Hello,

We hire out and sell cold-cutting equipment to pipeline and refinery contractors. We want our own hydraulic machine that crawls round a pipe, cuts it through and bevels the end. Flames and electrics are banned where it works, so the machine may carry no wiring.

It must take pipes of 153 to 1829 mm outside diameter with walls of 5 to 25 mm, outdoors, in mud and rain, and work in every position round the pipe. In a trench we often have only 550 mm clear round the pipe. A crew lifts it with a small hoist, so keep it under 130 kg.

It should use the cutters we stock: slitting saws of 152 to 178 mm and bevel cutters of 30 and 37.5 degrees, all with a keyed 31.75 mm bore, weighing up to 4 kg. We need 330 N m at the cutter, up to 60 rpm, and travel up to 76 mm/min either way.

Our power packs give 57 L/min at 106 bar and carry the relief valve and stop button. Their two hoses end in half-inch quick couplers, which crews do mix up; nothing may move when that happens. The machine must not run down the pipe when the oil fails, nor push on when the cutter has stopped or stalled. Fingers must be kept from the teeth.

We expect to take 100 a year at a works cost of about €14,000 each, without cutters. We understand that you are a general machine works with machining, sheet metal, welding, heat treatment and painting in house, and regular suppliers of castings, forgings, mouldings, gears and hydraulics.

Please send us a proposal.

# The design

**What the machine has to hold**

I estimate the heaviest bevel cut at 180 N m. At a saw's 88.9 mm radius that is 2.0 kN. A machine at the 130 kg limit adds 1.3 kN when it climbs the pipe's flank, so the drive needs 3.3 kN. On the smallest pipe the weight acts at about twice the chain's radius, and the need is nearer 4.5 kN.

**Getting round every pipe**

1. **A carriage on one chain, not a ring.** A split ring guides well, but a 60 x 30 mm steel ring for the largest pipe weighs about 85 kg (6 m x 0.0018 m² x 7850). Other pipes need other rings. A chain only needs more links.

2. **A sprocket pulls along the chain.** Driven wheels would be simpler. With some 11 kN of hold-down and a friction of 0.15 they give 1.6 kN, half the need. The chain is a bought inverted-tooth type, 12.7 x 28 mm, rated at 60 kN. It lies still on the pipe, passes under two rollers and climbs over a 20-tooth sprocket.

3. **Six axle seats.** One wheelbase cannot suit 153 and 1829 mm. Six seats give five settings. The tightest floor clearance is 3 mm, on the 153 mm pipe.

4. **A welded plate frame.** S235 plates of 8 mm on 12 mm floors need no pattern, which serves the cost aim at 100 a year. Axle seats, rod holes and yoke pivots are machined after welding, so weld distortion does not reach them.

**Keeping the chain tight**

5. **A swinging yoke.** The sprocket rides in two 20 mm S690QL arms that pivot in line with the reducer's output, so the roller chain between them keeps its length. The wrap chain crosses the pivot's axis, which rules out a through shaft. Each arm gets its own short pin, 30 mm in the arm and 32 mm in the frame. When the limiter slips, I estimate 315 MPa in the rear arm's pivot hole. S355 bears 345, too little where a break could drop the machine. S690QL, at a higher price, leaves a factor of 690 / 315 = 2.2, or about 1.6 on the smallest pipe if the springs go to their rated 34.7 kN instead of 26.

6. **Tension read from springs.** Torque on an oiled screw scatters too much. An M20 screw compresses disc springs until a 4 mm gauge enters at the set collar. That is about 26 kN in the screw (106 MPa on 245 mm²) and 12 kN in each strand.

**Travel that cannot run away**

7. **Two worm stages, no brake.** Lead angles of 4.1 and 4.8 degrees hold the carriage without oil. A planetary gear would need a brake and its valve. Stages of 30:1 and 32:1 and a 2:1 roller chain give 1920:1. A 20 cm³ motor on 12 L/min turns at 600 rpm, or 79 mm/min before leakage.

8. **The limiter sits after the worms**, where their changing friction cannot alter it. It slips at 200 N m / 40.4 mm = 4.9 kN. The saw stalls at about 5.4 kN, so the feed should give way first unless the machine's weight helps it down. A friction limiter's scatter can use up that gap, and a higher cartridge setting narrows it, so both settings must be worked out together.

**Turning and plunging the cutter**

9. **A worm gear and a small motor.** A motor directly on the spindle would need 247 cm³ (330 x 2π / 84 bar, which is what lines and return leave of the 106) before losses. Its length would lie along the pipe, through the chain's channel. A 63 cm³ motor lies along the travel instead and drives a 7.5:1 worm set. The spindle needs 44 N m from it before gear losses; 84 bar gives 84 N m in theory. The set is bought: a hardened and ground worm with a throated bronze wheel. The spindle runs in taper bearings 32006 and 32008.

10. **The whole gearbox slides.** Gears would not stay in mesh if only the spindle moved 65 mm. The ductile iron housing rides on four 20 mm rods in eight lined bushes. Its shape, with bosses, ribs and a cored inside, justifies a sand-casting pattern. A left-hand Tr20 x 4 screw makes clockwise plunge. A 2 kN cut asks about 8 N m at the wrench, collar friction included.

**One stream of oil**

11. **The feed runs on the saw's return.** With separate branches, the feed could push a stopped saw. Here a 15 bar cartridge in the return supplies the feed valve, so no saw flow means no feed. At a stall, up to 3 L/min leaks through the saw's motor. A 2 mm bleed, which passes 7 L/min at 15 bar, holds that to 15 x (3/7)² = 3 bar. The feed motor starts at 4.

12. **Swapped hoses meet closed valves**: the cartridge and a check valve.

13. **Hoses.** Two 22 mm hoses loop to the sliding head and two 14 mm ones to the feed motor. The high loop's elbows lean 12 and 4 degrees apart to open its bend, since more length alone would make it stand taller in a trench.

**Keeping fingers out**

14. The guard goes down with the saw. A baffle stands 7 mm behind the teeth, and the hinged hood's skirts close round its rim with a 1 mm gap. Adjustable flaps close down toward the pipe. Disc springs on the hinge hold the hood shut under the pipe. A hand could still open it on a turning saw, so an M6 screw, turned with a hex key, reaches from the hood's lug into the guard's. Backed out six turns, it frees the hood and stays in its lug.

**Making 100 a year**

- Frame and guard: laser cut, folded or rolled, welded, painted.
- Cutter housing: sand cast, then milled and bored.
- Reducer housing, motor bracket and valve block: milled aluminium, with no pattern to pay for.
- Axle blocks: bright square bar, turned and milled.
- Yoke arms: laser-cut plate, then bored and reamed in one set-up.
- Shafts, pins, caps and wheels: turned; hard seats ground.
- Feed worms: turned, case-hardened and polished, since they turn slowly.
- Bought: throated worm wheels, the cutter worm, motors, bearings, limiter, chains, valves, hoses.

**Assembly and service**

1. Weld and machine the frame; build reducer, yoke and tension screw on the bench.
2. Pin the yoke in, fit limiter, feed motor and reducer, and close the roller chain. Slots in the floor let the reducer slide 2 mm each way to set its slack.
3. Stand the rods on the floor and lower the cutter housing onto them.
4. Fit spindle, cover and guard. Screw the worm in past its throated wheel, then fit the motor. Motor and adapter come out again after two screws.
5. Fit top plate, depth screw and lock, then the axles.
6. Mount the valve block and hoses; flush and pressure test.
7. Fit cutter and hood, turn in the hood's screw, set the machine on the pipe, thread the chain and tension it.

**Check against the brief**

- Pipes 153 to 1829 mm: met by five settings, but missed for heavy bevels on the smallest pipe. On a wet 153 mm pipe I estimate only 4.4 kN of chain grip, and 3.9 kN of pull from the feed motor, against the 4.5 kN needed. Heavy bevels there need lighter passes; to be tested. The chain must be tighter there, lest a deep pass drag it round before the limiter slips; what springs, rollers and yoke arms bear has to be worked out.
- Walls to 25 mm: met only at nominal size with a new 178 mm saw, missed with a reground or smaller one. The worst case, just under 340 mm pipe, reaches 25.5 mm. That leaves 0.5 mm, too little for the mill's wall tolerance or an oval pipe, and a reground saw falls short there. A 152 mm saw reaches only about 12.8 mm there. The head must plunge deeper for thicker walls, oval pipes and reground saws, with its lower bosses, ribs and oil-level pad cut back and the hood's skirts trimmed behind the baffle, to clear a wheel's bolt. How far, and what then stops it on other pipes, has to be worked out: at full plunge the gear case stands only 0.8 mm off a 1016 mm pipe, and it already meets a 153 or 610 mm one some 20 mm sooner. A 152 mm saw can't cut 25 mm at any plunge, as it stands only 20 mm below the gear case (76.2 - 56); whether it must, I ask the buyer.
- 550 mm clear: met; the machine's hoses reach furthest, about 475 mm off a 340 mm pipe. The supply hoses must be led along the pipe.
- Under 130 kg: met by my piece-by-piece estimate of 114 kg; to be weighed. The hoist has nothing to hook into yet: lifting eyes must be added.
- Stocked cutters: met for the saws, on a keyed 31.75 mm arbor. Bevel cutters take a collar's place; their fit and the 4 kg are to be tested.
- 330 N m and 60 rpm: to be tested. 30 L/min gives 63 rpm before leakage.
- 76 mm/min both ways: to be tested on large pipes, with about 3 mm/min in hand for leakage. Missed on small pipes, most on the smallest: the chain runs 7 mm outside the surface, so a 153 mm pipe sees 79 x 76.5 / 83.5 = 72 mm/min. The cartridge must be set above 15 bar, by test, to give the feed 13 L/min (12 x 79 / 72); the saw loses that pressure. A slowed saw leaves less oil for the feed.
- Supply and couplers: met for the supply; 30 of 57 L/min is used. The couplers are drawn as male screw-to-connect halves; whether your hoses fit them, I ask the buyer.
- Holding without oil, feed stopping with the saw or at a stall, swapped hoses: provided for, to be tested.
- Fingers: to be tested with a test finger.
- No wiring: met.
- Outdoors, every position: gearboxes are sealed, and the cutter's has a relief plug instead of an open breather. To be tested.
- 100 a year: the processes need little tooling, but the works hours have yet to be added up.
- €14,000: not costed; those hours and suppliers' prices must settle it before release. The welded frame, milled blocks and bought gears serve it.

Weak spots still open: the high hose bends to about 67 mm, three diameters, so it needs a compact grade agreed with the supplier, or else a wider loop. Two laps of heavy bevelling on a 1016 mm pipe may warm the cutter's oil by 57 K; the longest run on a hot day has to be worked out. If the tank hose is left off, the motors' shaft seals bear the full supply pressure, 106 bar of the 150 they are made for. One stress comes near its limit by my estimate: 610 of 630 MPa on the cutter wheel's flanks at a stall. The gear maker must confirm it, or the worm set must grow.

The model below doesn't have four changes yet, and its release waits for them: the tighter chain on the smallest pipe, the deeper plunge, the cartridge's higher setting and the lifting eyes.

design.py (build123d, millimetres) builds the pieces and their assembly, and ends with product, the parts list, where each made piece names the folder of its shop programs. Its other words: bodies: what moves as one, the first standing still; joins: how the copies of a body hold; joints: a tree, each at 0 in the pose drawn; stops: copies that meet at the end of a range; loops: pins that close a linkage; couples: gears, screws, belts and cables; cables: drawn only; order: each copy with the way it comes from, and how far; show: about six seconds of the product at work; stands: false if it is held, hung or bolted down; mounted: what a wall, door or bench holds; yearly: how many are made in a year; spec: the ratings, loads, sizes and flows of such a product; drives: what moves each axis; tools: tool points with their payload; tolerances: datums, sizes and fits that matter, by piece. Part 1 of 4:

FILE: design.py
"""Chain-crawling hydraulic pipe cutter and beveller, on the crown of a 1016 mm pipe.

X is the way of travel, Y runs along the pipe from the front plate's outer face, and Z starts at the axle seats.
Turned pieces are tables of (diameter, length) along their own Z.
"""
import functools
import math

from build123d import *


# ---------------------------------------------------------------- standards
PITCH = {5: 0.8, 6: 1, 8: 1.25, 10: 1.5, 12: 1.75, 20: 2.5}  # ISO 261 coarse threads
G14, G12 = 13.157, 20.955  # ISO 228 pipe threads G1/4 and G1/2
PITCH |= {G14: 1.337, G12: 1.814}
PORT_NAMES = {G14: "G1/4", G12: "G1/2"}
TAP_DRILL = {5: 4.2, 6: 5, 8: 6.8, 10: 8.5, 12: 10.2, 20: 17.5, G14: 11.8, G12: 19}
CLEAR = {5: 5.5, 6: 6.6, 8: 9, 10: 11, 20: 22}  # ISO 273 clearance holes
HEAD = {5: 8.5, 6: 10, 8: 13, 10: 16, 12: 18, 20: 30}  # ISO 4762 heads
SOCKET = {5: 4, 6: 5, 8: 6, 10: 8, 12: 10, 20: 17}
COUNTERBORE = {6: 11, 8: 15, 10: 18}
SUNK_HEAD = 2.24  # ISO 10642 head, in diameters
POINT_ANGLE = 140  # carbide drills
KEYS = {4: (4, 2.5, 1.8), 5: (5, 3, 2.3), 6: (6, 3.5, 2.8), 8: (7, 4, 3.3), 10: (8, 5, 3.3)}  # DIN 6885 by width: height, depth in shaft, depth in hub
BEARINGS = {"4204": (20, 47, 18), "6001": (12, 28, 8), "6204": (20, 47, 14), "6305": (25, 62, 17), "NA4906": (30, 47, 18), "30204": (20, 47, 15.25),
            "32004": (20, 42, 15), "32006": (30, 55, 17), "32008": (40, 68, 19)}  # bore, outside, width
CAGE_ROOM = {"30204": (40, 3), "32004": (36, 3), "32006": (48, 3), "32008": (60, 4)}  # ISO 355 abutments: the diameter and depth that stay free behind a cup
CORD, GROOVE_W, GROOVE_DEPTH = 2, 2.8, 1.5  # O-rings on spigots
EDGE = 0.5  # lead-in on turned edges
SLIP = 0.03  # off the shaft, for keyed hubs and spigots
K6, M5 = 0.01, 0.02  # on the shaft, under a bearing ring that turns with it; a seat of plain size is j5, for a ring that is pushed on in its housing
N7, PRESS = 0.02, 0.04  # interference round a bearing ring that turns with its bore, and round a pin or under a sprocket
HUB_PRESS = 0.06  # on the shaft, under a bronze wheel, which is warmed to fit
SHIM_T = 0.5  # picked at assembly for 0.05 of end play in each pair of taper bearings, and 0.1 on the cutter worm, which runs warm
SHIMS = {shaft: (CAGE_ROOM[name][0], BEARINGS[name][1]) for shaft, name in (("Worm", "30204"), ("Spindle", "32008"), ("Upright", "32004"))}
END_PLAY = 0.2  # of a shaft between two ball bearings
WASHER_T = 2  # ISO 7089 M10


def worm_set(module, starts, teeth, worm_d, tip_d, backlash):
    """The sizes of a DIN 3975 worm and its throated wheel, from their axial module."""
    return dict(module=module, starts=starts, teeth=teeth, worm_d=worm_d, tip_d=tip_d, backlash=backlash, pitch_d=module * teeth,
                centres=(module * teeth + worm_d) / 2, lead=starts * math.pi * module)


# ---------------------------------------------------------------- frame
FRAME_L, FRAME_W, FRAME_H, SLOPE_RUN, SLOPE = 610, 350, 198, 120, 45
END_X = FRAME_L / 2
TOP_X, SHOULDER_Z = END_X - SLOPE_RUN, FRAME_H - SLOPE_RUN
SLOPE_L = SLOPE_RUN * math.sqrt(2)
PLATE_T, FLOOR_T, SEAT_DEPTH = 8, 12, 2
FLOOR_Z = FLOOR_T - SEAT_DEPTH
BAY_W, CHAIN_GAP = 122, 50  # a bay each side of the chain's channel; the gap between the two floors
CHAIN_Y, BAY_Y = FRAME_W / 2, PLATE_T + BAY_W / 2
REAR_BAY_Y = FRAME_W - BAY_Y
INNER_Y = (PLATE_T + BAY_W, FRAME_W - BAY_W - 2 * PLATE_T)
FLOOR_W = CHAIN_Y - CHAIN_GAP / 2 - PLATE_T
FLOOR_WINDOWS, REAR_FLOOR_WINDOWS, FLOOR_WINDOW_W = [(-254, -218), (-164, -130)], [(116, 141), (222, 249)], 96
SHROUD_T, SHROUD_BEND_R, VALVE_PLATE_T, VALVE_PLATE_BEND_R = 3, 4, 8, 10
SHROUD_SLOT = (116, 233, 64, 14)  # down the slope, y, length, width
SLOT_WASHER = (13, 24, 2.5)  # ISO 7089 M12
FEED_WINDOW_Y, FEED_WINDOW_S = 245, 128  # the feed motor's window begins here, across and down the slope
HOSE_SLOT_W, HOSE_SLOT_Z = 38, (20, 190)
NOTCH_W, NOTCH_DEPTH, NOTCH_H = 116, 112, 152  # the cutter head's way through front plate and floor
BEAM_Z, BEAM_X = 150, 125  # the front inner plate is cut away under and beyond these
INNER_WINDOWS, INNER_WINDOW_R = [(-255, -150, 32, 92), (-130, -50, 32, 125)], 15
LOW_WINDOW = (-30, 95, 30, 64)  # in the front inner plate only: the rear one is whole under the drive shaft's notch
DECK_W, DECK_T, DECK_X = 34, 10, (-158, 160)
ROW_PITCH = 39
TOP_L, TOP_W, REAR_COVER_T = 366, BAY_W + 2 * PLATE_T, 2
TOP_Z = FRAME_H + PLATE_T
OIL_SLOT = (44, 20)
CORNER_R = 6
ACCESS_D, PIVOT_ACCESS_D = 26, 36  # in the rear plate, for the pivots' drill and reamer and for the drive shaft's end screw

# ---------------------------------------------------------------- axles
# Seats 3 and 4 take pipes from 153 mm, 3 and 5 from 340, 2 and 5 from 610, 2 and 6 from 1067, and 1 and 6 from 1524 to 1829.
AXLE_POSITIONS = (-281, -191, -103, 90, 167, 275)
AXLE_X = (AXLE_POSITIONS[1], AXLE_POSITIONS[4])
AXLE_BAR, AXLE_L, AXLE_SCREW_Y, AXLE_SCREW_SINK, SEAT_PLAY = 40, CHAIN_Y - CHAIN_GAP / 2, 21, 10, 0.1
AXLE_Z = -AXLE_BAR / 2
STUB = [(27, 4), (BEARINGS["4204"][0], 17.5)]
STUB_THREAD = 20
WHEEL_D, WHEEL_W, WHEEL_GAP, WHEEL_LIP_D, WHEEL_EDGE = 76, 24, 2, 40, 1
WHEEL = [(WHEEL_D, WHEEL_W)]
WHEEL_BORE = [(WHEEL_LIP_D, STUB[0][1] - WHEEL_GAP), (BEARINGS["4204"][1] - N7, WHEEL_W + WHEEL_GAP - STUB[0][1])]
WHEEL_WASHER = (10.5, 25, 4)  # DIN 7349
ROLLER_PIN, ROLLER_WASHER, NEEDLE = (20, 100), (21, 37, 3), (20, 26, 20)
ROLLER_D, ROLLER_FLANGE_D, ROLLER_TRACK, ROLLER_L = 42, 54, 31.6, 43.6
ROLLER = [(ROLLER_FLANGE_D, (ROLLER_L - ROLLER_TRACK) / 2), (ROLLER_D, ROLLER_TRACK), (ROLLER_FLANGE_D, (ROLLER_L - ROLLER_TRACK) / 2)]
ROLLER_BORE = [(NEEDLE[1] - N7, ROLLER_L)]  # within 26 N6, as a drawn cup asks; its track is an h6 shaft
PIN_DRILL, PIN_HOLE_DEPTH = 18, (ROLLER_PIN[1] - CHAIN_GAP) / 2 + 1

# ---------------------------------------------------------------- cutter head: Y and heights from the spindle's axis in the worm's plane
HEAD_X, HEAD_Y, HEAD_Z = -15, BAY_Y, 74
DEPTH_DOWN, DEPTH_UP = 45, 20
CUTTER_GEAR = worm_set(module=3, starts=4, teeth=30, worm_d=36, tip_d=98, backlash=0.2)  # 7.5:1 at 63 centres
WORM_Z, WORM_TILT = CUTTER_GEAR["centres"], 4  # the worm's axis falls toward the motor, which so lies low in the frame's end
LEAN = Rot(0, WORM_TILT, 0)  # about the spindle: sizes along and over the worm are taken in this frame
CASE_W, CASE_FRONT, CASE_BACK, CASE_BOTTOM, CASE_TOP, CASE_R = 115, -59, 30, -56, 60, 4
RIM_BACK, RIM_R, BELLY_R = -36, 12, 48  # the case is square for the cover's screws, and round behind them
TAIL_W, TAIL_BACK, TAIL_BOTTOM, TAIL_R = 80, 48, -36, 34  # round the rear bearing
DRAFT, STOCK, PARTING_Z = 1.2, 2.5, 55
GEAR_ROOM_D, GEAR_ROOM_BACK, SPIGOT_D, SPIGOT_L, SPIGOT_PLAY = 101, 20, 100, 16, 0.08
BARREL_D, BARREL_START, WORM_CORE_D, WORM_SEAT = 62, -61, 41, 35  # WORM_SEAT: from the mesh to each bearing
WORM_END = WORM_SEAT + BEARINGS["30204"][2]
MOTOR_FACE, MOTOR_D = 127, 80
MOTOR_FLANGE, MOTOR_FLANGE_T, MOTOR_CIRCLE, MOTOR_PILOT, MOTOR_SHAFT = 84, 14, 82.5, (44.4, 4), (25, 44)  # the orbital motors' square four-bolt flange
ADAPTER_T, ADAPTER_EAR, ADAPTER_EAR_R, ADAPTER_CORNER_R = 12, 50.5, 9, 14
CASE_END, CASE_FLANGE_T, FLANGE_STOCK = MOTOR_FACE - ADAPTER_T, 14, 6
FLANGE_X = (LEAN * Pos(CASE_END, 0, WORM_Z)).position.X
ROD_D, ROD_X, ROD_Y, ROD_THREAD = 20, 75, ROW_PITCH, 22
ROD_SPIGOT, ROD_SEAT, ROD_BOLT_SINK = 14, 3, 7
ROD = [(ROD_SPIGOT - SLIP, ROD_SEAT), (ROD_D, TOP_Z - FLOOR_Z)]
RODS = [(i * ROD_X, j * ROD_Y) for i in (-1, 1) for j in (-1, 1)]
GUIDE_D, WEB_T, WEB_X, WEB_Z, BUSH = 35, 28, 30, (-16, 68), (20.06, 23, 30)
GUIDE_Z = (FLOOR_Z + DEPTH_DOWN - HEAD_Z, FRAME_H - DEPTH_UP - HEAD_Z)
ROD_BOSS, ROD_BOSS_BORE = [(36, 8)], [(CLEAR[10], 8)]
ROD_WASHER, ROD_WASHER_TOP = (10.5, 21, 6.5), 16.5  # DIN 6319 C and D
SCREW_X, NUT_BOSS_D, NUT_BOSS_Z = -97, 54, (34, 76)
OIL_BOSS_D, OIL_BOSS_Z, PLUG_THREAD = 26, 99, 11
LEVEL_AT, LEVEL_PAD, LEVEL_SPOT_D = (60, 0, 6), 28, 20  # the level is read with the saw pointing down, so that worm and wheel dip on an upright pipe too
COVER_SIZE, COVER_T, COVER_SCREW_X, COVER_SCREW_Z, COVER_THREAD = 110, 11, 38, 44, 14
COVER_SCREWS = [(i * COVER_SCREW_X, j * COVER_SCREW_Z) for i in (-1, 1) for j in (-1, 1)]
SPINDLE_SEAL, NOSE_D, NOSE_L = (40, 55, 8), 66, 13
COVER_Y = CASE_FRONT - COVER_T - NOSE_L
FRONT_SEAT_Y, REAR_SEAT_Y = -62, 21  # where the spindle's bearings begin
COVER = [(NOSE_D, NOSE_L), (148, COVER_T), (SPIGOT_D - SPIGOT_PLAY, 5), (SPIGOT_D - 2 * GROOVE_DEPTH, GROOVE_W), (SPIGOT_D - SPIGOT_PLAY, SPIGOT_L - 5 - GROOVE_W)]
COVER_BORE = [(SPINDLE_SEAL[1], SPINDLE_SEAL[2]), (44, FRONT_SEAT_Y - SHIM_T - CAGE_ROOM["32008"][1] - COVER_Y - SPINDLE_SEAL[2]), CAGE_ROOM["32008"],
              (BEARINGS["32008"][1], CASE_FRONT + SPIGOT_L - FRONT_SEAT_Y + SHIM_T)]
SAW_D, SAW_T, SAW_TEETH, ARBOR_D = 177.8, 4.76, 36, 31.75  # 7 x 3/16 inch slitting saw on a 1 1/4 inch arbor
SPINDLE_Y, ARBOR_THREAD, ARBOR_PITCH = -168, 24, 2
HUB_L, HUB_D, WHEEL_SEAT_D, CUTTER_FACE_W = 40, 50, 36, 28
SPINDLE = [(ARBOR_THREAD, 28), (21, 5), (ARBOR_D - SLIP, 42), (BEARINGS["32008"][0] + M5, 50), (48, 24), (WHEEL_SEAT_D + HUB_PRESS, HUB_L), (BEARINGS["32006"][0] + M5, BEARINGS["32006"][2])]
SPINDLE_KEYS = [(8, 36, 54), (10, 36, 169)]  # width, length, middle
CENTRE_HOLE = (6, 60)  # mouth, angle
COLLAR, COLLAR_BORE, COLLAR_FLATS = [(56, 20)], [(ARBOR_D, 20)], 50  # a spanner on the flats holds the spindle
# The nut is tightened to 250 N m: its 70 kN drive 470 N m by friction, and the washer spreads them to 170 MPa on the collar.
ARBOR_WASHER, ARBOR_WASHER_BORE = [(50, 6)], [(24.5, 6)]
SAW_Y = SPINDLE_Y + sum(length for _, length in SPINDLE[:3]) - COLLAR[0][1] - SAW_T
CUTTER_TEETH_Z = HUB_L - REAR_SEAT_Y
CUTTER_WHEEL = [(HUB_D, CUTTER_TEETH_Z - CUTTER_FACE_W / 2), (CUTTER_GEAR["tip_d"], CUTTER_FACE_W), (HUB_D, REAR_SEAT_Y - CUTTER_FACE_W / 2)]
CUTTER_WHEEL_BORE = [(WHEEL_SEAT_D, HUB_L)]
CUTTER_WORM = [(20, BEARINGS["30204"][2]), (27, 13), (42, 44), (27, 13), (20 + K6, 17), (20 - SLIP, 29.5)]
CUTTER_WORM_KEY = (6, 25, 117.5)
ADAPTER_L = MOTOR_FACE - WORM_END - SHIM_T
ADAPTER = [(47 - SLIP, ADAPTER_L - ADAPTER_T - 12), (47 - 2 * GROOVE_DEPTH, GROOVE_W), (47 - SLIP, 12 - GROOVE_W), (120, ADAPTER_T)]
ADAPTER_BORE = [(CAGE_ROOM["30204"][0], ADAPTER_L - 5), (MOTOR_PILOT[0], 5 - GROOVE_DEPTH), (MOTOR_PILOT[0] + 2 * GROOVE_W, GROOVE_DEPTH)]
SLEEVE, SLEEVE_BORE, SLEEVE_X, SLEEVE_SCREW_Z = [(36, 66)], [(20, 28.5), (MOTOR_SHAFT[0], 37.5)], 54, 14
MOTOR_L, MOTOR_KEY, MOTOR_PORT, MOTOR_PORT_PITCH = 152, (8, 32), 50, 46
HOSE_SLOT_X = HEAD_X + round((LEAN * Pos(MOTOR_FACE + MOTOR_PORT, 0, WORM_Z)).position.X)

# ---------------------------------------------------------------- depth screw: ISO 2904 Tr20 x 4, left-handed so that clockwise plunges
DEPTH_LEAD, DEPTH_THREAD_D, DEPTH_FLANK, DEPTH_PLAY = 4, 20, 15, 0.2
THRUST_WASHER = (20.2, 30, 1.5)
DEPTH_SCREW = [(DEPTH_THREAD_D, 118), (15, 8), (20, 11.5), (28, 5), (20, 29.5)]
DEPTH_SCREW_Z = TOP_Z + THRUST_WASHER[2] - sum(length for _, length in DEPTH_SCREW[:3])
SQUARE, SQUARE_L, JOURNAL_HOLE = 14, 14, 20.2
NUT_SEAT_D, NUT_SCREW_CIRCLE = 30, 41
DEPTH_NUT, DEPTH_NUT_BORE = [(NUT_SEAT_D - SLIP, 26), (52, 10)], [(DEPTH_THREAD_D - DEPTH_LEAD, 36)]
DEPTH_NUT_Z = HEAD_Z + NUT_BOSS_Z[1] - DEPTH_NUT[0][1]
LOCK_SIZE, LOCK_RECESS, LOCK_SCREW_X, THUMB_Z, THUMB_D, THUMB_L = (64, 38, 21), (31, 8.2), 24, 14.5, 8, 50

# ---------------------------------------------------------------- guard: heights from the spindle's axis
GUARD_R, GUARD_T, GUARD_DEPTH, BAND_START = 118, 3, 71, 15
GUARD_TAB_W = 96  # the back's tab goes down beside a wheel on the third seat
GUARD_BACK_Y = HEAD_Y + CASE_FRONT - COVER_T
HOOD_Y = GUARD_BACK_Y - GUARD_DEPTH
HOOD_T, HOOD_HOLE_D, HOOD_CHORD, SKIRT_W, SKIRT_R, SKIRT_ARC = 5, 60, -38, 44, 114, (-19, 14.5)
FLAP_R, FLAP_ARC, FLAP_INNER, FLAP_SWING = 122, (-32, -10), [(18, -38), (24, -22)], 15
FLAP_SCREWS, FLAP_SLOT_W = [(58, -29), (90, -18)], 5.4  # radius, angle
FLAP_DEPTH = 38  # from the hood's face; the flaps' skirts and the baffle pass outside the wheels and their bolts
BAFFLE_HOLE_D, BAFFLE_GAP = 140, 1  # a bevel cutter's cone passes the hole; the hood's skirts shut round the rim
LUG_T, LUG_X, LUG_R, LUG_HEEL, LUG_NOSE, LUG_TAIL = 5, 29, 11, 12, 12, 88
HOOD_SCREW_AT, HOOD_SCREW_L = (-17, 0), 10  # from the hinge; threaded in the hood's lug, it locks the hood with its end in the band's lug
HINGE_Y, HINGE_Z = -45, 127
HINGE_SPRINGS, HINGE_SPRINGS_FREE = (7.2, 14, 3.5), 4.4  # DIN 2093, 800 N as fitted: 3.5 N m of friction keep the hood shut under the pipe
HOOD_OPEN = round(math.degrees(math.atan2(LUG_R, LUG_HEEL) + math.asin((HINGE_Z - math.sqrt(GUARD_R**2 - (LUG_X + LUG_T) ** 2)) / math.hypot(LUG_R, LUG_HEEL))) - 0.5)

# ---------------------------------------------------------------- feed reducer, 30:1 and 32:1: sizes from its output's axis in the wheel's plane
FIRST_GEAR = worm_set(module=1.25, starts=1, teeth=30, worm_d=17.5, tip_d=41, backlash=0.2)
SECOND_GEAR = worm_set(module=2.5, starts=1, teeth=32, worm_d=30, tip_d=86.5, backlash=0.2)
FIRST_CENTRES, SECOND_CENTRES = FIRST_GEAR["centres"], SECOND_GEAR["centres"]
PIVOT_X, PIVOT_Z, FEED_MOTOR_Y, FEED_MOTOR_Z = -10, 102, 278, 44
FEED_Y, INPUT_Z = FEED_MOTOR_Y + FIRST_CENTRES, FEED_MOTOR_Z - PIVOT_Z
BOX_X, BOX_Y, BOX_Z, BOX_CHAMFER = (-58, 93), (-49.5, 34.5), (FLOOR_Z - PIVOT_Z, 58), 24
BOX_ARCH = (-34, 3, 22)  # the foot is arched between these, so high
BOX_CORNER = (70, -36, 22)  # cut away for the torque limiter, beyond this x and z, so deep
BOX_FEET, BOX_THREAD, FOOT_THREAD = [(x, y) for x in (-47, 16) for y in (-39, 22)], 22, 16
BOX_SLIDE, BOX_BOLT_SINK = 2, 8  # the reducer slides so far each way in the floor's slots, which sets the roller chain's slack
POCKET_D, POCKET_BACK, OUTPUT_SEAT_Y = 88, 12.5, 14.5
OUTPUT_COVER_CIRCLE, OUTPUT_SEAL = 100, (25, 40, 7)
OUTPUT_COVER = [(116, 10), (POCKET_D - SLIP, 5), (POCKET_D - 2 * GROOVE_DEPTH, GROOVE_W), (POCKET_D - SLIP, 12 - GROOVE_W)]
OUTPUT_COVER_BORE = [(OUTPUT_SEAL[1], OUTPUT_SEAL[2]), (36, 1.5), (52, 1.5 - END_PLAY), (BEARINGS["6305"][1], BEARINGS["6305"][2] + END_PLAY)]
OUTPUT_SHAFT = [(20 + PRESS, 23), (25 + K6, 28), (32, 20.5), (28 + HUB_PRESS, 26.5), (20 + K6, BEARINGS["6204"][2])]
OUTPUT_SHAFT_Y = OUTPUT_SEAT_Y - sum(length for _, length in OUTPUT_SHAFT[:4])
OUTPUT_KEYS = [(6, 20, 11.5), (8, 22, 85)]
SECOND_WHEEL, SECOND_WHEEL_BORE = [(44, 2), (SECOND_GEAR["tip_d"], 20), (44, 4)], [(28, 26)]
FIRST_WHEEL, FIRST_WHEEL_BORE = [(30, 2), (FIRST_GEAR["tip_d"], 12), (30, 2)], [(20, 16)]
SECOND_WORM = [(20 + K6, BEARINGS["32004"][2] + FIRST_WHEEL_BORE[0][1]), (27, 20), (23, 8), (35, 44), (23, 7), (27, 3), (20, BEARINGS["32004"][2])]
SECOND_WORM_Z, SECOND_WORM_KEY = INPUT_Z - FIRST_WHEEL[1][1] / 2 - FIRST_WHEEL[0][1] - BEARINGS["32004"][2], (6, 14, 23)
TOP_CAP_Z, UPRIGHT_CIRCLE = SECOND_WORM_Z + sum(length for _, length in SECOND_WORM) + SHIM_T, 52
TOP_CAP = [(42 - SLIP, 4), (42 - 2 * GROOVE_DEPTH, GROOVE_W), (42 - SLIP, BOX_Z[1] - TOP_CAP_Z - 4 - GROOVE_W), (62, 7)]
FOOT_RECESS = (66, 4.5)
FOOT_CAP = [(42 - SLIP, 1.2), (42 - 2 * GROOVE_DEPTH, GROOVE_W), (42 - SLIP, SECOND_WORM_Z - BOX_Z[0] - FOOT_RECESS[1] - 1.2 - GROOVE_W), (65, 4)]
FIRST_WORM = [(12, 8), (14, 10), (20, 24), (14, 6), (16, 4), (12 + K6, 28), (12 - SLIP, 40)]
FIRST_WORM_X, FIRST_WORM_KEY = SECOND_CENTRES - 30, (4, 18, 108)
INPUT_CAP_X, INPUT_CAP_CIRCLE, INPUT_SEAL = SECOND_CENTRES + 30 + END_PLAY, 40, (12, 22, 7)
INPUT_CAP = [(28 - SLIP, 2.6), (28 - 2 * GROOVE_DEPTH, GROOVE_W), (28 - SLIP, BOX_X[1] - INPUT_CAP_X - 2.6 - GROOVE_W), (52, 9)]
INPUT_CAP_BORE = [(19, BOX_X[1] - INPUT_CAP_X + 2), (INPUT_SEAL[1], INPUT_SEAL[2])]
CAP_THREAD = 11
FEED_MOTOR_X, FEED_MOTOR_D, FEED_MOTOR_L, FEED_MOTOR_EAR, FEED_MOTOR_PORT, FEED_FLANGE_T = 212, 62, 108, 40, 86, 10
FEED_PILOT, FEED_SHAFT, FEED_KEY = (63, 2), (16, 32), (5, 16)  # the small orbital motors' two-bolt flange
BRACKET_SIZE, BRACKET_FOOT, BRACKET_BORE = (20, 102, 70), 30, 45
COUPLING_X, COUPLING_SCREW_Z = (110, 204), 10
COUPLING = [(30, 26), (27, 2), (30, 38), (27, 2), (30, 26)]  # hub, spider, spacer, spider, hub

# ---------------------------------------------------------------- tension yoke: sizes from its pivot, which is in line with the reducer's output
DRIVE_AT, TIE_AT, LEVER, SLACK = (107, 31), (72, -24), 72, 20
TRUNNION_AT = (-LEVER * math.sin(math.radians(SLACK / 2)), LEVER * math.cos(math.radians(SLACK / 2)))
ARM_T, ARM_GAP, ARM_LIP, ARM_BOSSES, ARM_WINDOW = 20, 32, (42, 2), (25, 15, 33, 18), (47, 23, 34)
PIN_HOLE, RUNNING_HOLE, PULLER_THREAD = 20, 22, 15
PIVOT_SEAT, PIVOT_BORE = 30, 32  # in an arm and in an inner plate: the chain crosses the pivot's axis, so each arm hangs on a short, stout pin of its own
PIVOT_PIN, ANCHOR_PIN = [[(running - 0.07, PLATE_T + 1), (fixed - SLIP, ARM_T - 1)] for fixed, running in ((PIVOT_SEAT, PIVOT_BORE), (PIN_HOLE, RUNNING_HOLE))]
PIN_SCREW_ANGLE = 190  # of the set screw that locks the pin in an arm
TIE = [(24, ARM_GAP)]
TRUNNION, TRUNNION_FLATS = [(19.95, ARM_T - 1), (36, ARM_GAP - 0.4), (19.95, ARM_T - 1)], 28
ANCHOR_SIZE, ANCHOR_AT = (AXLE_BAR, AXLE_BAR, ARM_GAP + 2 * ARM_T), (-92, TRUNNION_AT[1])
KEY_HOLE = (round((FRAME_H - PIVOT_Z - ANCHOR_AT[1]) * math.sqrt(2) - SHROUD_T / 2), CHAIN_Y, 40, 26)  # on the tension screw's axis; its 17 mm socket is 24 across
# On every pipe but the smallest, whose tighter setting has yet to be worked out, the oiled screw is tightened until the set collar stands 4 mm off the anchor, at about 80 N m: 26 kN, which is about 12 kN in each strand of the chain.
# As drawn, 22 mm of its thread are left; the yoke can rise 4 degrees more, which takes up 11 mm of chain.
DISC_SPRINGS, DISC_SPRINGS_FREE = (20.4, 60, 39.1), 42.8  # DIN 2093
TENSION_SCREW, TENSION_THREAD, TENSION_HEX = [(20, 180), (30, 6), (20, 12)], 75, 17  # the springs and the anchor ride on its plain shank
SET_COLLAR = (20, 32, 14)  # DIN 705
COLLAR_GAP = DISC_SPRINGS_FREE - DISC_SPRINGS[2] + 0.3  # the springs are slack before the collar pushes the yoke down
CHAIN_PITCH, CHAIN_W, CHAIN_TOE, CHAIN_BACK = 12.7, 28, 7, 5  # half-inch inverted-tooth chain with flanks of 30 degrees; toe and back from its pins
GUIDE_LINK_T, GUIDE_GROOVE = 1.5, (62, 3.2)  # ANSI B29.2 centre guide
DRIVE_GEAR = dict(module=4, teeth=20, pressure_angle=25, shift=-0.9, backlash=0.5)  # hobbed flanks, which seat the links with their pins at the tips
DRIVE_R = CHAIN_PITCH * DRIVE_GEAR["teeth"] / (2 * math.pi)  # where the chain's pins run
DRIVE_WASHER, DRIVE_END_PLAY, NEEDLE_RING = (45, 65, 1), 0.4, (35, 17)  # AS 4565; the needle bearing's track, and its outer ring's width
DRIVE_FACE_W = ARM_GAP - 2 * DRIVE_WASHER[2] - DRIVE_END_PLAY
DRIVE_COLLAR = (DRIVE_WASHER[0] - 0.3, 1.7)
DRIVE_SPROCKET = [(round(CHAIN_PITCH / math.tan(math.pi / DRIVE_GEAR["teeth"]), 1), DRIVE_FACE_W), DRIVE_COLLAR]
DRIVE_SPROCKET_BORE = [(32, DRIVE_FACE_W + DRIVE_COLLAR[1])]
DRIVE_SHAFT = [(30 + M5, BEARINGS["NA4906"][2]), DRIVE_COLLAR, (32 + PRESS, DRIVE_SPROCKET_BORE[0][1] - 0.5), (30 + M5, BEARINGS["NA4906"][2] + 1), (30 - SLIP, 11.5), (25 - SLIP, 52)]
DRIVE_SHAFT_Y = CHAIN_Y - DRIVE_FACE_W / 2 - DRIVE_COLLAR[1] - BEARINGS["NA4906"][2]
DRIVE_SPROCKET_KEY, LIMITER_KEY, DRIVE_END_THREAD = (10, 25, 35), (8, 45, 107), 20
ROLLER_CHAIN_Y, SPROCKET_T, ROLLER_CHAIN_W, CHAIN_ROLLER_D = 235, 7.2, 17, 8.51  # ISO 606 08B-1
SMALL_TEETH, LARGE_TEETH, SMALL_HUB = 12, 24, (35, 23)
LIMITER = [(70, 6.4), (68, 3), (44, SPROCKET_T), (68, 3), (70, 3.4), (62, 7), (58, 12), (44, 10)]  # flange, lining, bush, lining, pressure plate, disc springs, nut, hub
LIMITER_BORE, LIMITER_TORQUE = [(25, 52)], 200
SPROCKET_Y = FEED_Y + OUTPUT_SHAFT_Y
SPACER_Y = 2 * CHAIN_Y - DRIVE_SHAFT_Y
SPACER, SPACER_BORE = [(36, SPROCKET_Y - SPACER_Y)], [(30.1, SPROCKET_Y - SPACER_Y)]
END_WASHER = (10.5, 30, 2.5)  # ISO 7093
SHAFT_NOTCH_W = 48

# ---------------------------------------------------------------- valve block: X down the slope from the shoulder, Z square to it
BLOCK_X, BLOCK_Y, BLOCK_H = (-146, 24), (135, 220), 62
CUTTER_ROW, FEED_ROW = 158, 199
INLET_X, OUTLET_X, THROTTLE_X, RETURN_X, SUPPLY_Z, UPPER_Z, RETURN_Z = 4, -116, -22, -132, 17, 40, 20
FEED_VALVE_X, FEED_PORT_PITCH, FEED_LINE_Z, FEED_VALVE_SCREW = -65, 14, 36, (28, 14)
FEED_A_X, FEED_P_X, FEED_B_X, FEED_T_X = [FEED_VALVE_X + (k - 1.5) * FEED_PORT_PITCH for k in range(4)]
CARTRIDGE_X, CARTRIDGE_NOSE, CARTRIDGE_ROOM, BACK_BAR = -13, (16, 36), 28, 15  # the back-pressure valve between the saw's return and tank
CHECK_X, BLEED_Z, BLEED_D, BLEED_L = -23, 36, 2, 6  # the check valve between the feed's return and tank, and the orifice ahead of it
FEED_VALVE_SCREWS = [(FEED_VALVE_X + i * FEED_VALVE_SCREW[0], FEED_ROW + j * FEED_VALVE_SCREW[1]) for i in (-1, 1) for j in (-1, 1)]
BLOCK_SCREWS, BLOCK_SCREW_SINK = [(-48, 144.5), (-92, 144.5), (-70, 171.5)], 11
GALLERY_D, TANK_GALLERY_D, FEED_GALLERY_D = 11, 14, 6
FITTINGS = {G12: dict(thread=11, flats=27, bore=11, reach=23, nipple=8, lock=5, nut=20, ferrule=(26, 38), hose=22),
            G14: dict(thread=8, flats=19, bore=6, reach=16, nipple=6, lock=4, nut=14, ferrule=(18, 28), hose=14)}
PORT_DEPTH = {G12: 14, G14: PLUG_THREAD, 5: 8}
SWIVEL_L = 25
BLOCK_ELBOW_LEAN, MOTOR_ELBOW_LEAN = 12, -4  # toward +X: the high hose's elbows are locked leaning apart, which opens its loop
BALL_VALVE_L = INLET_X - OUTLET_X - 2 * FITTINGS[G12]["reach"]
BALL_VALVE_BODY, FEED_VALVE_H, LEVER_L = (44, 36, 44), 40, 108
THROTTLES = {G12: dict(length=74, body=32, neck=(22, 22), knob=(38, 36)), G14: dict(length=46, body=20, neck=(14, 10), knob=(24, 20))}

# ---------------------------------------------------------------- the pipe that it runs and works on
PIPE_R, PIPE_WALL, PIPE_Y, KERF_ARC = 508, 22, (-105, 520), (-78, 14)
PIPE_X = sum(AXLE_X) / 2
PIPE_Z = AXLE_Z - math.sqrt((PIPE_R + WHEEL_D / 2) ** 2 - (AXLE_X[1] - PIPE_X) ** 2)
LIFT = PIPE_R + CHAIN_TOE + CHAIN_BACK - PIPE_Z  # from the ground to the axle seats

X, Y, Z = Vector(1, 0, 0), Vector(0, 1, 0), Vector(0, 0, 1)
WORM_WAY, WORM_UP = X.rotate(Axis.Y, WORM_TILT), Z.rotate(Axis.Y, WORM_TILT)
UPRIGHT = (Align.CENTER, Align.CENTER, Align.MIN)
HANGING = (Align.CENTER, Align.CENTER, Align.MAX)


# ================================================================ shared sketches and features
def polar(radius, angle):
    return radius * math.cos(math.radians(angle)), radius * math.sin(math.radians(angle))


def bolt_circle(diameter, count=4, start=45):
    return [polar(diameter / 2, start + 360 * k / count) for k in range(count)]


def reach(steps, count=None):
    """The length of a table's first steps."""
    return sum(length for _, length in steps[:count])


def contour(steps, inside=False, edge=EDGE):
    """Corners (radius, z) of a table of steps. Edges that stand free toward an end are chamfered."""
    way, points = -1 if inside else 1, []
    for k, (d, length) in enumerate(steps):
        start, end = reach(steps, k), reach(steps, k + 1)
        lead, trail = [d > 0 and all(way * (d - other) > 2.5 * edge for other, _ in others) for others in (steps[:k], steps[k + 1:])]
        points += [(d / 2 - way * edge, start), (d / 2, start + edge)] if lead and edge else [(d / 2, start)]
        points += [(d / 2, end - edge), (d / 2 - way * edge, end)] if trail and edge else [(d / 2, end)]
    return points


def outline(points, plane=Plane.XY):
    with BuildSketch(plane) as sketch:
        Polygon(*[p for p, before in zip(points, points[-1:] + points) if math.dist(p, before) > 1e-6], align=None)
    return sketch.sketch


def half_section(steps, bore=None, edge=EDGE, bore_edge=None):
    """What is revolved about Z to give a turned piece."""
    return outline(contour(steps, edge=edge) + contour(bore or [(0, reach(steps))], True, bore_edge or edge)[::-1], Plane.XZ)


def window(x0, x1, y0, y1, radius=CORNER_R):
    with BuildSketch() as sketch:
        with Locations(((x0 + x1) / 2, (y0 + y1) / 2)):
            RectangleRounded(x1 - x0, y1 - y0, radius)
    return sketch.sketch


def belted(circles):
    """The outline that wraps circles (x, y, r), given counter-clockwise."""
    runs = tangents(circles)
    with BuildSketch() as sketch:
        with BuildLine():
            for (start, end), (following, _) in zip(runs, runs[1:] + runs[:1]):
                Line(start, end)
                TangentArc(end, following, tangent=end - start)
        make_face()
    return sketch.sketch


def tangents(circles):
    """The straight runs from each circle (x, y, r) to the next, counter-clockwise; a negative r is passed on its other side."""
    runs = []
    for (x0, y0, r0), (x1, y1, r1) in zip(circles, circles[1:] + circles[:1]):
        out = Vector(polar(1, math.degrees(math.atan2(y1 - y0, x1 - x0) - math.acos((r0 - r1) / math.hypot(x1 - x0, y1 - y0)))))
        runs.append((Vector(x0, y0) + out * r0, Vector(x1, y1) + out * r1))
    return runs


def sector(inner, outer, start, end):
    """A piece of a ring, between two angles."""
    with BuildSketch() as sketch:
        with BuildLine():
            for radius in (inner, outer):
                CenterArc((0, 0), radius, start, end - start)
            for angle in (start, end):
                Line(polar(inner, angle), polar(outer, angle))
        make_face()
    return sketch.sketch


def point_length(d):
    return d / 2 / math.tan(math.radians(POINT_ANGLE / 2))


def pilot_depth(d, depth):
    """How deep the tap drill goes for a thread of that depth."""
    return depth + math.ceil(2 * PITCH[d])


@functools.cache
def blind_hole(*steps):
    """A hole of (diameter, depth) steps down from z = 0, which ends in the drill's point."""
    corners, top = [(0, 0)], 0
    for d, depth in steps:
        corners += [(d / 2, -top), (d / 2, -depth)]
        top = depth
    with BuildPart() as part:
        revolve(outline(corners + [(0, -top - point_length(steps[-1][0]))], Plane.XZ), Axis.Z)
    return part.part


def drilled(d, depth):
    add(blind_hole((d, depth)), mode=Mode.SUBTRACT)


def tapped(d, depth):
    add(blind_hole((d, depth), (TAP_DRILL[d], pilot_depth(d, depth))), mode=Mode.SUBTRACT)


def bored(d, depth):
    Cylinder(d / 2, depth, align=HANGING, mode=Mode.SUBTRACT)


def seat(d, depth):
    """A bore with a lead-in."""
    bored(d, depth)
    Cone(d / 2, d / 2 + EDGE, EDGE, align=HANGING, mode=Mode.SUBTRACT)


def countersunk(d, depth):
    bored(CLEAR[d], depth)
    Cone(0, SUNK_HEAD * d / 2, SUNK_HEAD * d / 2, align=HANGING, mode=Mode.SUBTRACT)


def mouth(point, way):
    """The place of a hole whose face looks that way."""
    return Plane(origin=point, z_dir=way).location


def key_floor(steps, key):
    """The floor of a shaft's keyseat (width, length, middle), on the +X side."""
    d = next(d for k, (d, _) in enumerate(steps) if reach(steps, k + 1) > key[2])
    return Plane((round(d / 2, 1) - KEYS[key[0]][1], 0, key[2]), x_dir=Z, z_dir=X)


def keyseat(steps, key):
    with BuildSketch(key_floor(steps, key)) as sketch:
        SlotOverall(key[1], key[0])
    return sketch.sketch


def keyway(bore, width):
    """The sketch of a hub's keyway, on the +X side."""
    return outline([(0, -width / 2), (bore / 2 + KEYS[width][2], -width / 2), (bore / 2 + KEYS[width][2], width / 2), (0, width / 2)])


def involute(gear, tip_d):
    """Involute teeth, the first on +X."""
    m, count, pressure = gear["module"], gear["teeth"], math.radians(gear["pressure_angle"])
    pitch_r = m * count / 2
    base_r, root_r = pitch_r * math.cos(pressure), pitch_r - (1.25 - gear["shift"]) * m

    def half(r):
        if r < base_r:  # the path of the hob's sharp corner
            along = math.sqrt(max(r**2 - root_r**2, 0))
            corner = math.pi * m / 4 - 1.25 * m * math.tan(pressure) + gear["backlash"] / 4
            return math.degrees(math.pi / count - math.atan(along / root_r) + (along - corner) / pitch_r)
        roll = math.acos(min(base_r / r, 1))
        return math.degrees((math.pi / 2 + 2 * gear["shift"] * math.tan(pressure)) / count - gear["backlash"] / (2 * pitch_r) + math.tan(pressure) - pressure - math.tan(roll) + roll)

    radii = [root_r + (tip_d / 2 - root_r) * part for part in [(k / 16) ** 2 for k in range(17)]]
    with BuildSketch() as sketch:
        with BuildLine():
            for k in range(count):
                middle = 360 * k / count
                for side in (-1, 1):
                    Spline(*[polar(r, middle + side * half(r)) for r in radii])
                CenterArc((0, 0), radii[-1], middle - half(radii[-1]), 2 * half(radii[-1]))
                CenterArc((0, 0), root_r, middle + half(root_r), 360 / count - 2 * half(root_r))
        make_face()
    return sketch.sketch


def worm_groove(gear):
    """(radius, half width) at the floor of a worm's groove and just over its crest; flanks of 20 degrees."""
    m = gear["module"]
    return [(gear["worm_d"] / 2 + h, gear["lead"] / gear["starts"] / 4 + h * math.tan(math.radians(20))) for h in (-1.25 * m, m + 0.3)]


def throat_gap(gear, z):
    """The section, z off a throated wheel's middle, of the gap that a right-handed hob leaves about +X."""
    m, centres, worm_r = gear["module"], gear["centres"], gear["worm_d"] / 2
    root = centres - math.sqrt((worm_r + 1.25 * m) ** 2 - z**2)

    def flank(r, side):
        angles = []
        for x in [root + (r - root) * k / 60 for k in range(61)]:
            half = math.pi * m / 4 + gear["backlash"] / 2 - (math.hypot(centres - x, z) - worm_r) * math.tan(math.radians(20))
            hob = half + side * gear["lead"] * math.atan2(z, centres - x) / (2 * math.pi)
            y = math.sqrt(max(r**2 - x**2, 0))
            angles.append(hob / (gear["pitch_d"] / 2) + abs(math.atan2(y, x) - y / (gear["pitch_d"] / 2)))
        return polar(r, side * math.degrees(max(angles)))

    flanks = [[flank(root + (gear["tip_d"] / 2 + 0.5 - root) * k / 8, side) for k in range(9)] for side in (-1, 1)]
    with BuildSketch(Plane.XY.offset(z)) as sketch:
        with BuildLine():
            Spline(*flanks[0])
            Line(flanks[0][-1], flanks[1][-1])
            Spline(*flanks[1][::-1])
            Line(flanks[1][0], flanks[0][0])
        make_face()
    return sketch.sketch


def depth_groove(nut):
    """(radius, half width) of the trapezoidal groove, at its floor and past its crest, in the screw or in the nut."""
    way, flank = -1 if nut else 1, math.tan(math.radians(DEPTH_FLANK))
    return [((DEPTH_THREAD_D - DEPTH_LEAD / 2) / 2 + way * h, (DEPTH_LEAD + DEPTH_PLAY) / 4 + h * flank) for h in (-DEPTH_LEAD / 4 - 0.25, DEPTH_LEAD / 4 + 0.2)]


def helical_groove(groove, lead, through, start, end, left=False):
    """Turns of a groove that crosses +X at the height `through`, to run out past start and end."""
    (r0, w0), (r1, w1) = groove
    first = through + lead * math.floor((start - w1 - through) / lead + 0.5) - lead / 2
    with BuildPart() as turn:
        with BuildLine() as path:
            Helix(lead, lead, r0, lefthand=left)
        sweep(outline([(r0, -w0), (r1, -w1), (r1, w1), (r0, w0)], Plane.XZ), path.line, is_frenet=True)
    return [turn.part.moved(Location((0, 0, first + k * lead), (0, 0, 180))) for k in range(math.ceil((end + w1 - first) / lead))]


def thread_step(steps):
    """Where a worm's thread lies: the index of its largest step."""
    return max(range(len(steps)), key=lambda k: steps[k][0])


# ================================================================ frame
def side_outline():
    """A side plate's outline, relieved at each axle seat."""
    with BuildSketch() as sketch:
        add(outline([(-END_X, -SEAT_DEPTH), (END_X, -SEAT_DEPTH), (END_X, SHOULDER_Z), (TOP_X, FRAME_H), (-TOP_X, FRAME_H), (-END_X, SHOULDER_Z)]))
        with Locations(*[(x, -SEAT_DEPTH) for x in AXLE_POSITIONS]):
            Rectangle(AXLE_BAR + 1, 2 * SEAT_DEPTH + 1, mode=Mode.SUBTRACT)
    return sketch.sketch


def make_front_plate():
    with BuildPart() as part:
        with BuildSketch():
            add(side_outline())
            add(window(HEAD_X - NOTCH_W / 2, HEAD_X + NOTCH_W / 2, -NOTCH_H, NOTCH_H), mode=Mode.SUBTRACT)
            with Locations((HOSE_SLOT_X, sum(HOSE_SLOT_Z) / 2)):
                SlotOverall(HOSE_SLOT_Z[1] - HOSE_SLOT_Z[0], HOSE_SLOT_W, rotation=90, mode=Mode.SUBTRACT)
        extrude(amount=PLATE_T)
    return part.part


PIVOT_HOLES = {(PIVOT_X, PIVOT_Z): PIVOT_BORE, (PIVOT_X + ANCHOR_AT[0], PIVOT_Z + ANCHOR_AT[1]): RUNNING_HOLE}


def make_rear_plate():
    with BuildPart() as part:
        with BuildSketch():
            add(side_outline())
            for centre, d in zip([*PIVOT_HOLES, (PIVOT_X + DRIVE_AT[0], PIVOT_Z + DRIVE_AT[1])], (PIVOT_ACCESS_D, ACCESS_D, ACCESS_D)):
                with Locations(centre):
                    Circle(d / 2, mode=Mode.SUBTRACT)
        extrude(amount=PLATE_T)
    return part.part


def inner_outline():
    """An inner plate's outline: it stands on a floor, between the shroud and the valve plate."""
    ends = [[(way * (END_X - t), FLOOR_Z), (way * (END_X - t), SHOULDER_Z - t * math.tan(math.radians(SLOPE / 2))), (way * (TOP_X - t * math.sqrt(2)), FRAME_H)]
            for way, t in ((1, VALVE_PLATE_T), (-1, SHROUD_T))]
    with BuildSketch() as sketch:
        add(outline(ends[0] + ends[1][::-1]))
        fillet(sketch.vertices().filter_by_position(Axis.Y, FLOOR_Z + 1, SHOULDER_Z), VALVE_PLATE_BEND_R + 2)
        for opening in INNER_WINDOWS:
            add(window(*opening, INNER_WINDOW_R), mode=Mode.SUBTRACT)
        for centre, d in PIVOT_HOLES.items():
            with Locations(centre):
                Circle(d / 2, mode=Mode.SUBTRACT)
    return sketch.sketch


def make_front_inner_plate():
    with BuildPart() as part:
        with BuildSketch():
            add(inner_outline())
            add(window(*LOW_WINDOW, INNER_WINDOW_R), mode=Mode.SUBTRACT)
            add(window(BEAM_X, FRAME_L, -BEAM_Z, BEAM_Z, 20), mode=Mode.SUBTRACT)
        extrude(amount=PLATE_T)
    return part.part


def make_rear_inner_plate():
    """The drive shaft swings in its notch, and rests on the notch's floor when the chain is slack."""
    low = Vector(DRIVE_AT).rotate(Axis.Z, -SLACK) + Vector(PIVOT_X, PIVOT_Z)
    middle = (low.X + PIVOT_X + DRIVE_AT[0]) / 2
    with BuildPart() as part:
        with BuildSketch():
            add(inner_outline())
            add(window(middle - SHAFT_NOTCH_W / 2, middle + SHAFT_NOTCH_W / 2, low.Y - SPACER[0][0] / 2 - 0.1, 2 * FRAME_H, 12), mode=Mode.SUBTRACT)
        extrude(amount=PLATE_T)
    return part.part


AXLE_HOLES = [(x, j * AXLE_SCREW_Y) for x in AXLE_POSITIONS for j in (-1, 1)]
ROD_HOLES = [(HEAD_X + x, y) for x, y in RODS]
REDUCER_HOLES = [(PIVOT_X + x, FEED_Y + y - REAR_BAY_Y) for x, y in BOX_FEET]
BRACKET_HOLES = [(FEED_MOTOR_X - BRACKET_SIZE[0] / 2, FEED_MOTOR_Y + j * BRACKET_FOOT - REAR_BAY_Y) for j in (-1, 1)]
SPOT_FACE_D = 27


def floor_outline(front):
    """A floor about the middle of its bay; the front one is notched for the cutter head."""
    way = 1 if front else -1
    with BuildSketch() as sketch:
        with Locations((0, way * (FLOOR_W - BAY_W) / 2)):
            Rectangle(FRAME_L, FLOOR_W)
        for x0, x1 in FLOOR_WINDOWS + ([] if front else REAR_FLOOR_WINDOWS):
            add(window(x0, x1, -FLOOR_WINDOW_W / 2, FLOOR_WINDOW_W / 2, 10), mode=Mode.SUBTRACT)
        if front:
            add(window(HEAD_X - NOTCH_W / 2, HEAD_X + NOTCH_W / 2, -BAY_W, NOTCH_DEPTH - BAY_W / 2), mode=Mode.SUBTRACT)
    return sketch.sketch


def floor(front):
    """A floor with its six axle seats, underside at z = 0."""
    with BuildPart() as part:
        extrude(floor_outline(front), FLOOR_T, dir=Z)
        with Locations(*[(x, 0) for x in AXLE_POSITIONS]):
            Box(AXLE_BAR + SEAT_PLAY, 2 * FLOOR_W, SEAT_DEPTH, align=UPRIGHT, mode=Mode.SUBTRACT)
        with Locations(*[(x, y, FLOOR_T) for x, y in AXLE_HOLES]):
            bored(10, FLOOR_T)
    return part.part


def make_front_floor():
    with BuildPart() as part:
        add(floor(True))
        with Locations(*[(x, y, FLOOR_T) for x, y in ROD_HOLES]):
            bored(ROD_SPIGOT, FLOOR_T)
        # The two screws beside the third axle seat are sunk to its level, and the two bolts' heads clear of the pipe's crown.
        with Locations(*[mouth((x, y, 0), -Z) for x, y in ROD_HOLES[2:]]):
            bored(SPOT_FACE_D, ROD_BOLT_SINK)
        with Locations(*[mouth((x, y, 0), -Z) for x, y in ROD_HOLES[:2]]):
            bored(SPOT_FACE_D, SEAT_DEPTH)
        with Locations(*[mouth((x, y, SEAT_DEPTH), -Z) for x, y in ROD_HOLES[:2]]):
            countersunk(10, FLOOR_T)
    return part.part


def reducer_slot():
    with BuildSketch() as sketch:
        SlotCenterToCenter(2 * BOX_SLIDE, CLEAR[10])
    return sketch.sketch

def make_rear_floor():
    with BuildPart() as part:
        add(floor(False))
        with Locations(*[mouth((x, y, 0), -Z) for x, y in BRACKET_HOLES]):
            countersunk(8, FLOOR_T)
        with Locations(*[mouth((x, y, 0), -Z) for x, y in REDUCER_HOLES]):
            bored(SPOT_FACE_D, BOX_BOLT_SINK)
        with BuildSketch():
            with Locations(*REDUCER_HOLES):
                add(reducer_slot())
        extrude(amount=FLOOR_T, mode=Mode.SUBTRACT)
    return part.part


def end_section(thickness, radius):
    """A bent end plate, edge on. Its origin is the outer corner, X runs down the slope and Z out of it."""
    down = Vector(polar(1, -SLOPE))
    foot = down * (SHOULDER_Z - FLOOR_Z)
    knee = Vector(-thickness * math.tan(math.radians(SLOPE / 2)), -thickness)
    with BuildSketch(Plane.XZ) as sketch:
        with BuildLine():
            FilletPolyline((-SLOPE_L, 0), (0, 0), foot, radius=radius + thickness)
            FilletPolyline((-SLOPE_L, -thickness), knee, foot + Vector(down.Y, -down.X) * thickness, radius=radius)
            Line((-SLOPE_L, 0), (-SLOPE_L, -thickness))
            Line(foot, foot + Vector(down.Y, -down.X) * thickness)
        make_face()
    return sketch.sketch


def shroud_openings():
    """The hole for the tension screw's key, and the slot below it."""
    with BuildSketch() as sketch:
        for s, y, length, width in (KEY_HOLE, SHROUD_SLOT):
            with Locations((s - SLOPE_L, CHAIN_Y - y)):
                SlotOverall(length, width)
    return sketch.sketch


def make_shroud():
    with BuildPart() as part:
        extrude(end_section(SHROUD_T, SHROUD_BEND_R), CHAIN_Y - PLATE_T, both=True)
        extrude(shroud_openings(), SHROUD_T, dir=-Z, mode=Mode.SUBTRACT)
    return part.part


def feed_window():
    return window(FEED_WINDOW_S - SLOPE_L, SLOPE_L, FEED_WINDOW_Y, 2 * FRAME_W)


def make_valve_plate():
    """Between the two motors' windows; it carries the valve block."""
    with BuildPart() as part:
        extrude(end_section(VALVE_PLATE_T, VALVE_PLATE_BEND_R).moved(Pos(0, INNER_Y[0])), FRAME_W - PLATE_T - INNER_Y[0], dir=Y)
        extrude(feed_window(), SLOPE_L, dir=-Z, mode=Mode.SUBTRACT)
        with Locations(*BLOCK_SCREWS):
            bored(8, VALVE_PLATE_T)
    return part.part


DECK_HOLES = [(0, j * ROW_PITCH) for j in (-1, 0, 1)]


def make_deck():
    """A tapped cross strip, welded into the top of a bay."""
    with BuildPart() as part:
        Box(DECK_W, BAY_W, DECK_T, align=UPRIGHT)
        with Locations(*DECK_HOLES):
            Hole(10 / 2)
    return part.part


TOP_HOLES = [(x, y) for x in DECK_X for _, y in DECK_HOLES]
LOCK_HOLES = [(i * LOCK_SCREW_X, 0) for i in (-1, 1)]


def make_top_plate():
    with BuildPart() as part:
        with BuildSketch():
            RectangleRounded(TOP_L, TOP_W, 2)
            with Locations((HEAD_X, 0)):
                SlotOverall(*OIL_SLOT, mode=Mode.SUBTRACT)
        extrude(amount=PLATE_T)
        with Locations(*TOP_HOLES):
            Hole(CLEAR[10] / 2)
        with Locations(*[mouth((x, y, 0), -Z) for x, y in ROD_HOLES]):
            seat(ROD_D + SLIP, PLATE_T)
        with Locations((HEAD_X + SCREW_X, 0)):
            Hole(JOURNAL_HOLE / 2)
            with Locations(*LOCK_HOLES):
                Hole(6 / 2)
    return part.part


def make_rear_cover():
    with BuildPart() as part:
        with BuildSketch():
            RectangleRounded(TOP_L, TOP_W, 2)
            with Locations(*[(x, y) for x, y in TOP_HOLES if y]):
                Circle(CLEAR[10] / 2, mode=Mode.SUBTRACT)
        extrude(amount=REAR_COVER_T)
    return part.part


# ================================================================ axles
AXLE_SCREWS_Z = [j * AXLE_SCREW_Y - BAY_Y for j in (-1, 1)]


def make_axle_block():
    """Half an axle: the wheel's stub on +Z, the roller's pin in the other end, screws from +X."""
    with BuildPart() as part:
        Box(AXLE_BAR, AXLE_BAR, AXLE_L, align=HANGING)
        revolve(outline([(0, 0), (STUB[0][0] / 2, 0)] + contour(STUB)[2:] + [(0, reach(STUB))], Plane.XZ), Axis.Z)
        with Locations((0, 0, reach(STUB))):
            tapped(10, STUB_THREAD)
        with Locations(mouth((0, 0, -AXLE_L), -Z)):
            drilled(PIN_DRILL, PIN_HOLE_DEPTH + 1)
            seat(ROLLER_PIN[0] - PRESS, PIN_HOLE_DEPTH)
        with Locations(*[mouth((AXLE_BAR / 2, 0, z), X) for z in AXLE_SCREWS_Z]):
            CounterBoreHole(CLEAR[10] / 2, COUNTERBORE[10] / 2, AXLE_SCREW_SINK)
    return part.part


def make_wheel():
    with BuildPart() as part:
        revolve(half_section(WHEEL, WHEEL_BORE, WHEEL_EDGE, EDGE), Axis.Z)
    return part.part


def make_chain_roller():
    with BuildPart() as part:
        revolve(half_section(ROLLER, ROLLER_BORE), Axis.Z)
    return part.part


# ================================================================ cutter head
def drafted(sketch, low, high):
    """A pillar of the cutter housing's pattern, drawn both ways from the parting, which passes through the motor's flange."""
    with BuildPart() as part:
        extrude(sketch.moved(Pos(0, 0, PARTING_Z)), high - PARTING_Z, taper=DRAFT)
        extrude(sketch.moved(Pos(0, 0, PARTING_Z)), low - PARTING_Z, taper=DRAFT)
    return part.part


def trough(width, front, back, bottom, radius):
    """A length of the gear case, rounded below."""
    with BuildPart() as part:
        add(drafted(window(-width / 2, width / 2, front, back, CASE_R), bottom - 1, CASE_TOP))
        extrude(window(-width / 2 - 1, width / 2 + 1, bottom, 3 * CASE_TOP, radius).moved(Plane.XZ.location), BAY_W, both=True, mode=Mode.INTERSECT)
    return part.part


def disc(x, y, d):
    with BuildSketch() as sketch:
        with Locations((x, y)):
            Circle(d / 2)
    return sketch.sketch


def two_bolt_flange(d, ear, ear_r):
    return belted([(0, -ear, ear_r), (0, 0, d / 2), (0, ear, ear_r), (0, 0, d / 2)])


def on_worm(x, y=0):
    """A place that looks toward the motor, x along the worm's axis and y beside it."""
    return LEAN * Plane((x, y, WORM_Z), x_dir=Z, z_dir=X).location


LEVEL_SEAT = LEAN * mouth(LEVEL_AT, X)


@functools.cache
def cutter_casting():
    """The cutter housing's outside as cast, with stock on the faces that are machined."""
    with BuildPart() as flange:
        extrude(two_bolt_flange(MOTOR_D, ADAPTER_EAR, ADAPTER_EAR_R).moved(on_worm(CASE_END - 2 * CASE_FLANGE_T)), 3 * CASE_FLANGE_T, dir=WORM_WAY)
        add(drafted(window(FLANGE_X - CASE_FLANGE_T, FLANGE_X + FLANGE_STOCK, -BAY_W, BAY_W, 1), 0, 2 * PARTING_Z), mode=Mode.INTERSECT)
    with BuildPart() as part:
        add(trough(CASE_W, CASE_FRONT - STOCK - 2, RIM_BACK, CASE_BOTTOM, RIM_R))
        add(trough(CASE_W, CASE_FRONT + 2 * CASE_R, CASE_BACK, CASE_BOTTOM, BELLY_R))
        add(trough(TAIL_W, 0, TAIL_BACK, TAIL_BOTTOM, TAIL_R))
        with Locations(on_worm(BARREL_START)):
            Cylinder(BARREL_D / 2, CASE_END - BARREL_START - STOCK, align=UPRIGHT)
        add(drafted(window(-CASE_W / 3, CASE_W / 3, -BARREL_D / 2 - 2, BARREL_D / 2 + 2, 3), PARTING_Z - 1, WEB_Z[1]))
        add(flange.part)
        for x, y in RODS:
            add(drafted(disc(x, y, GUIDE_D), GUIDE_Z[0] - STOCK, GUIDE_Z[1] + STOCK))
            add(drafted(window(*sorted((x, math.copysign(WEB_X, x))), y - WEB_T / 2, y + WEB_T / 2, 3), *WEB_Z))
        add(drafted(disc(SCREW_X, 0, NUT_BOSS_D), NUT_BOSS_Z[0], NUT_BOSS_Z[1] + STOCK))
        add(drafted(window(-ROD_X - WEB_T / 2, CASE_R - CASE_W / 2, -ROD_Y, ROD_Y, 3), NUT_BOSS_Z[0] + 1, NUT_BOSS_Z[1] - 1))
        add(drafted(disc(0, 0, OIL_BOSS_D), PARTING_Z - 1, OIL_BOSS_Z + STOCK))
        add(drafted(window(GEAR_ROOM_D / 2, LEVEL_AT[0] + STOCK + 2, -LEVEL_PAD / 2, LEVEL_PAD / 2, 3), -LEVEL_PAD / 2, PARTING_Z + 1))
    return part.part


def cutter_core():
    """The room for wheel and worm as cored, run on past the two open faces."""
    beyond = 2 * FLANGE_STOCK
    with BuildPart() as part:
        with Locations(mouth((0, GEAR_ROOM_BACK, 0), Y)):
            Cylinder(GEAR_ROOM_D / 2, GEAR_ROOM_BACK - CASE_FRONT - SPIGOT_L - 4, align=HANGING)
            Cylinder(SPIGOT_D / 2 - STOCK, GEAR_ROOM_BACK - CASE_FRONT + beyond, align=HANGING)
            Cylinder(BEARINGS["32006"][1] / 2 - 2 * STOCK, BEARINGS["32006"][2], align=UPRIGHT)
        with Locations(on_worm(STOCK - WORM_END)):
            Cylinder(WORM_CORE_D / 2, CASE_END + WORM_END - STOCK + beyond, align=UPRIGHT)
    return part.part


NUT_SCREWS, MOTOR_SCREWS, ADAPTER_SCREWS = bolt_circle(NUT_SCREW_CIRCLE), bolt_circle(MOTOR_CIRCLE), [(0, j * ADAPTER_EAR) for j in (-1, 1)]
WORM_RELIEF, REAR_RELIEF, NUT_SPOT_D, NUT_THREAD = CAGE_ROOM["30204"], CAGE_ROOM["32006"], 55, 12
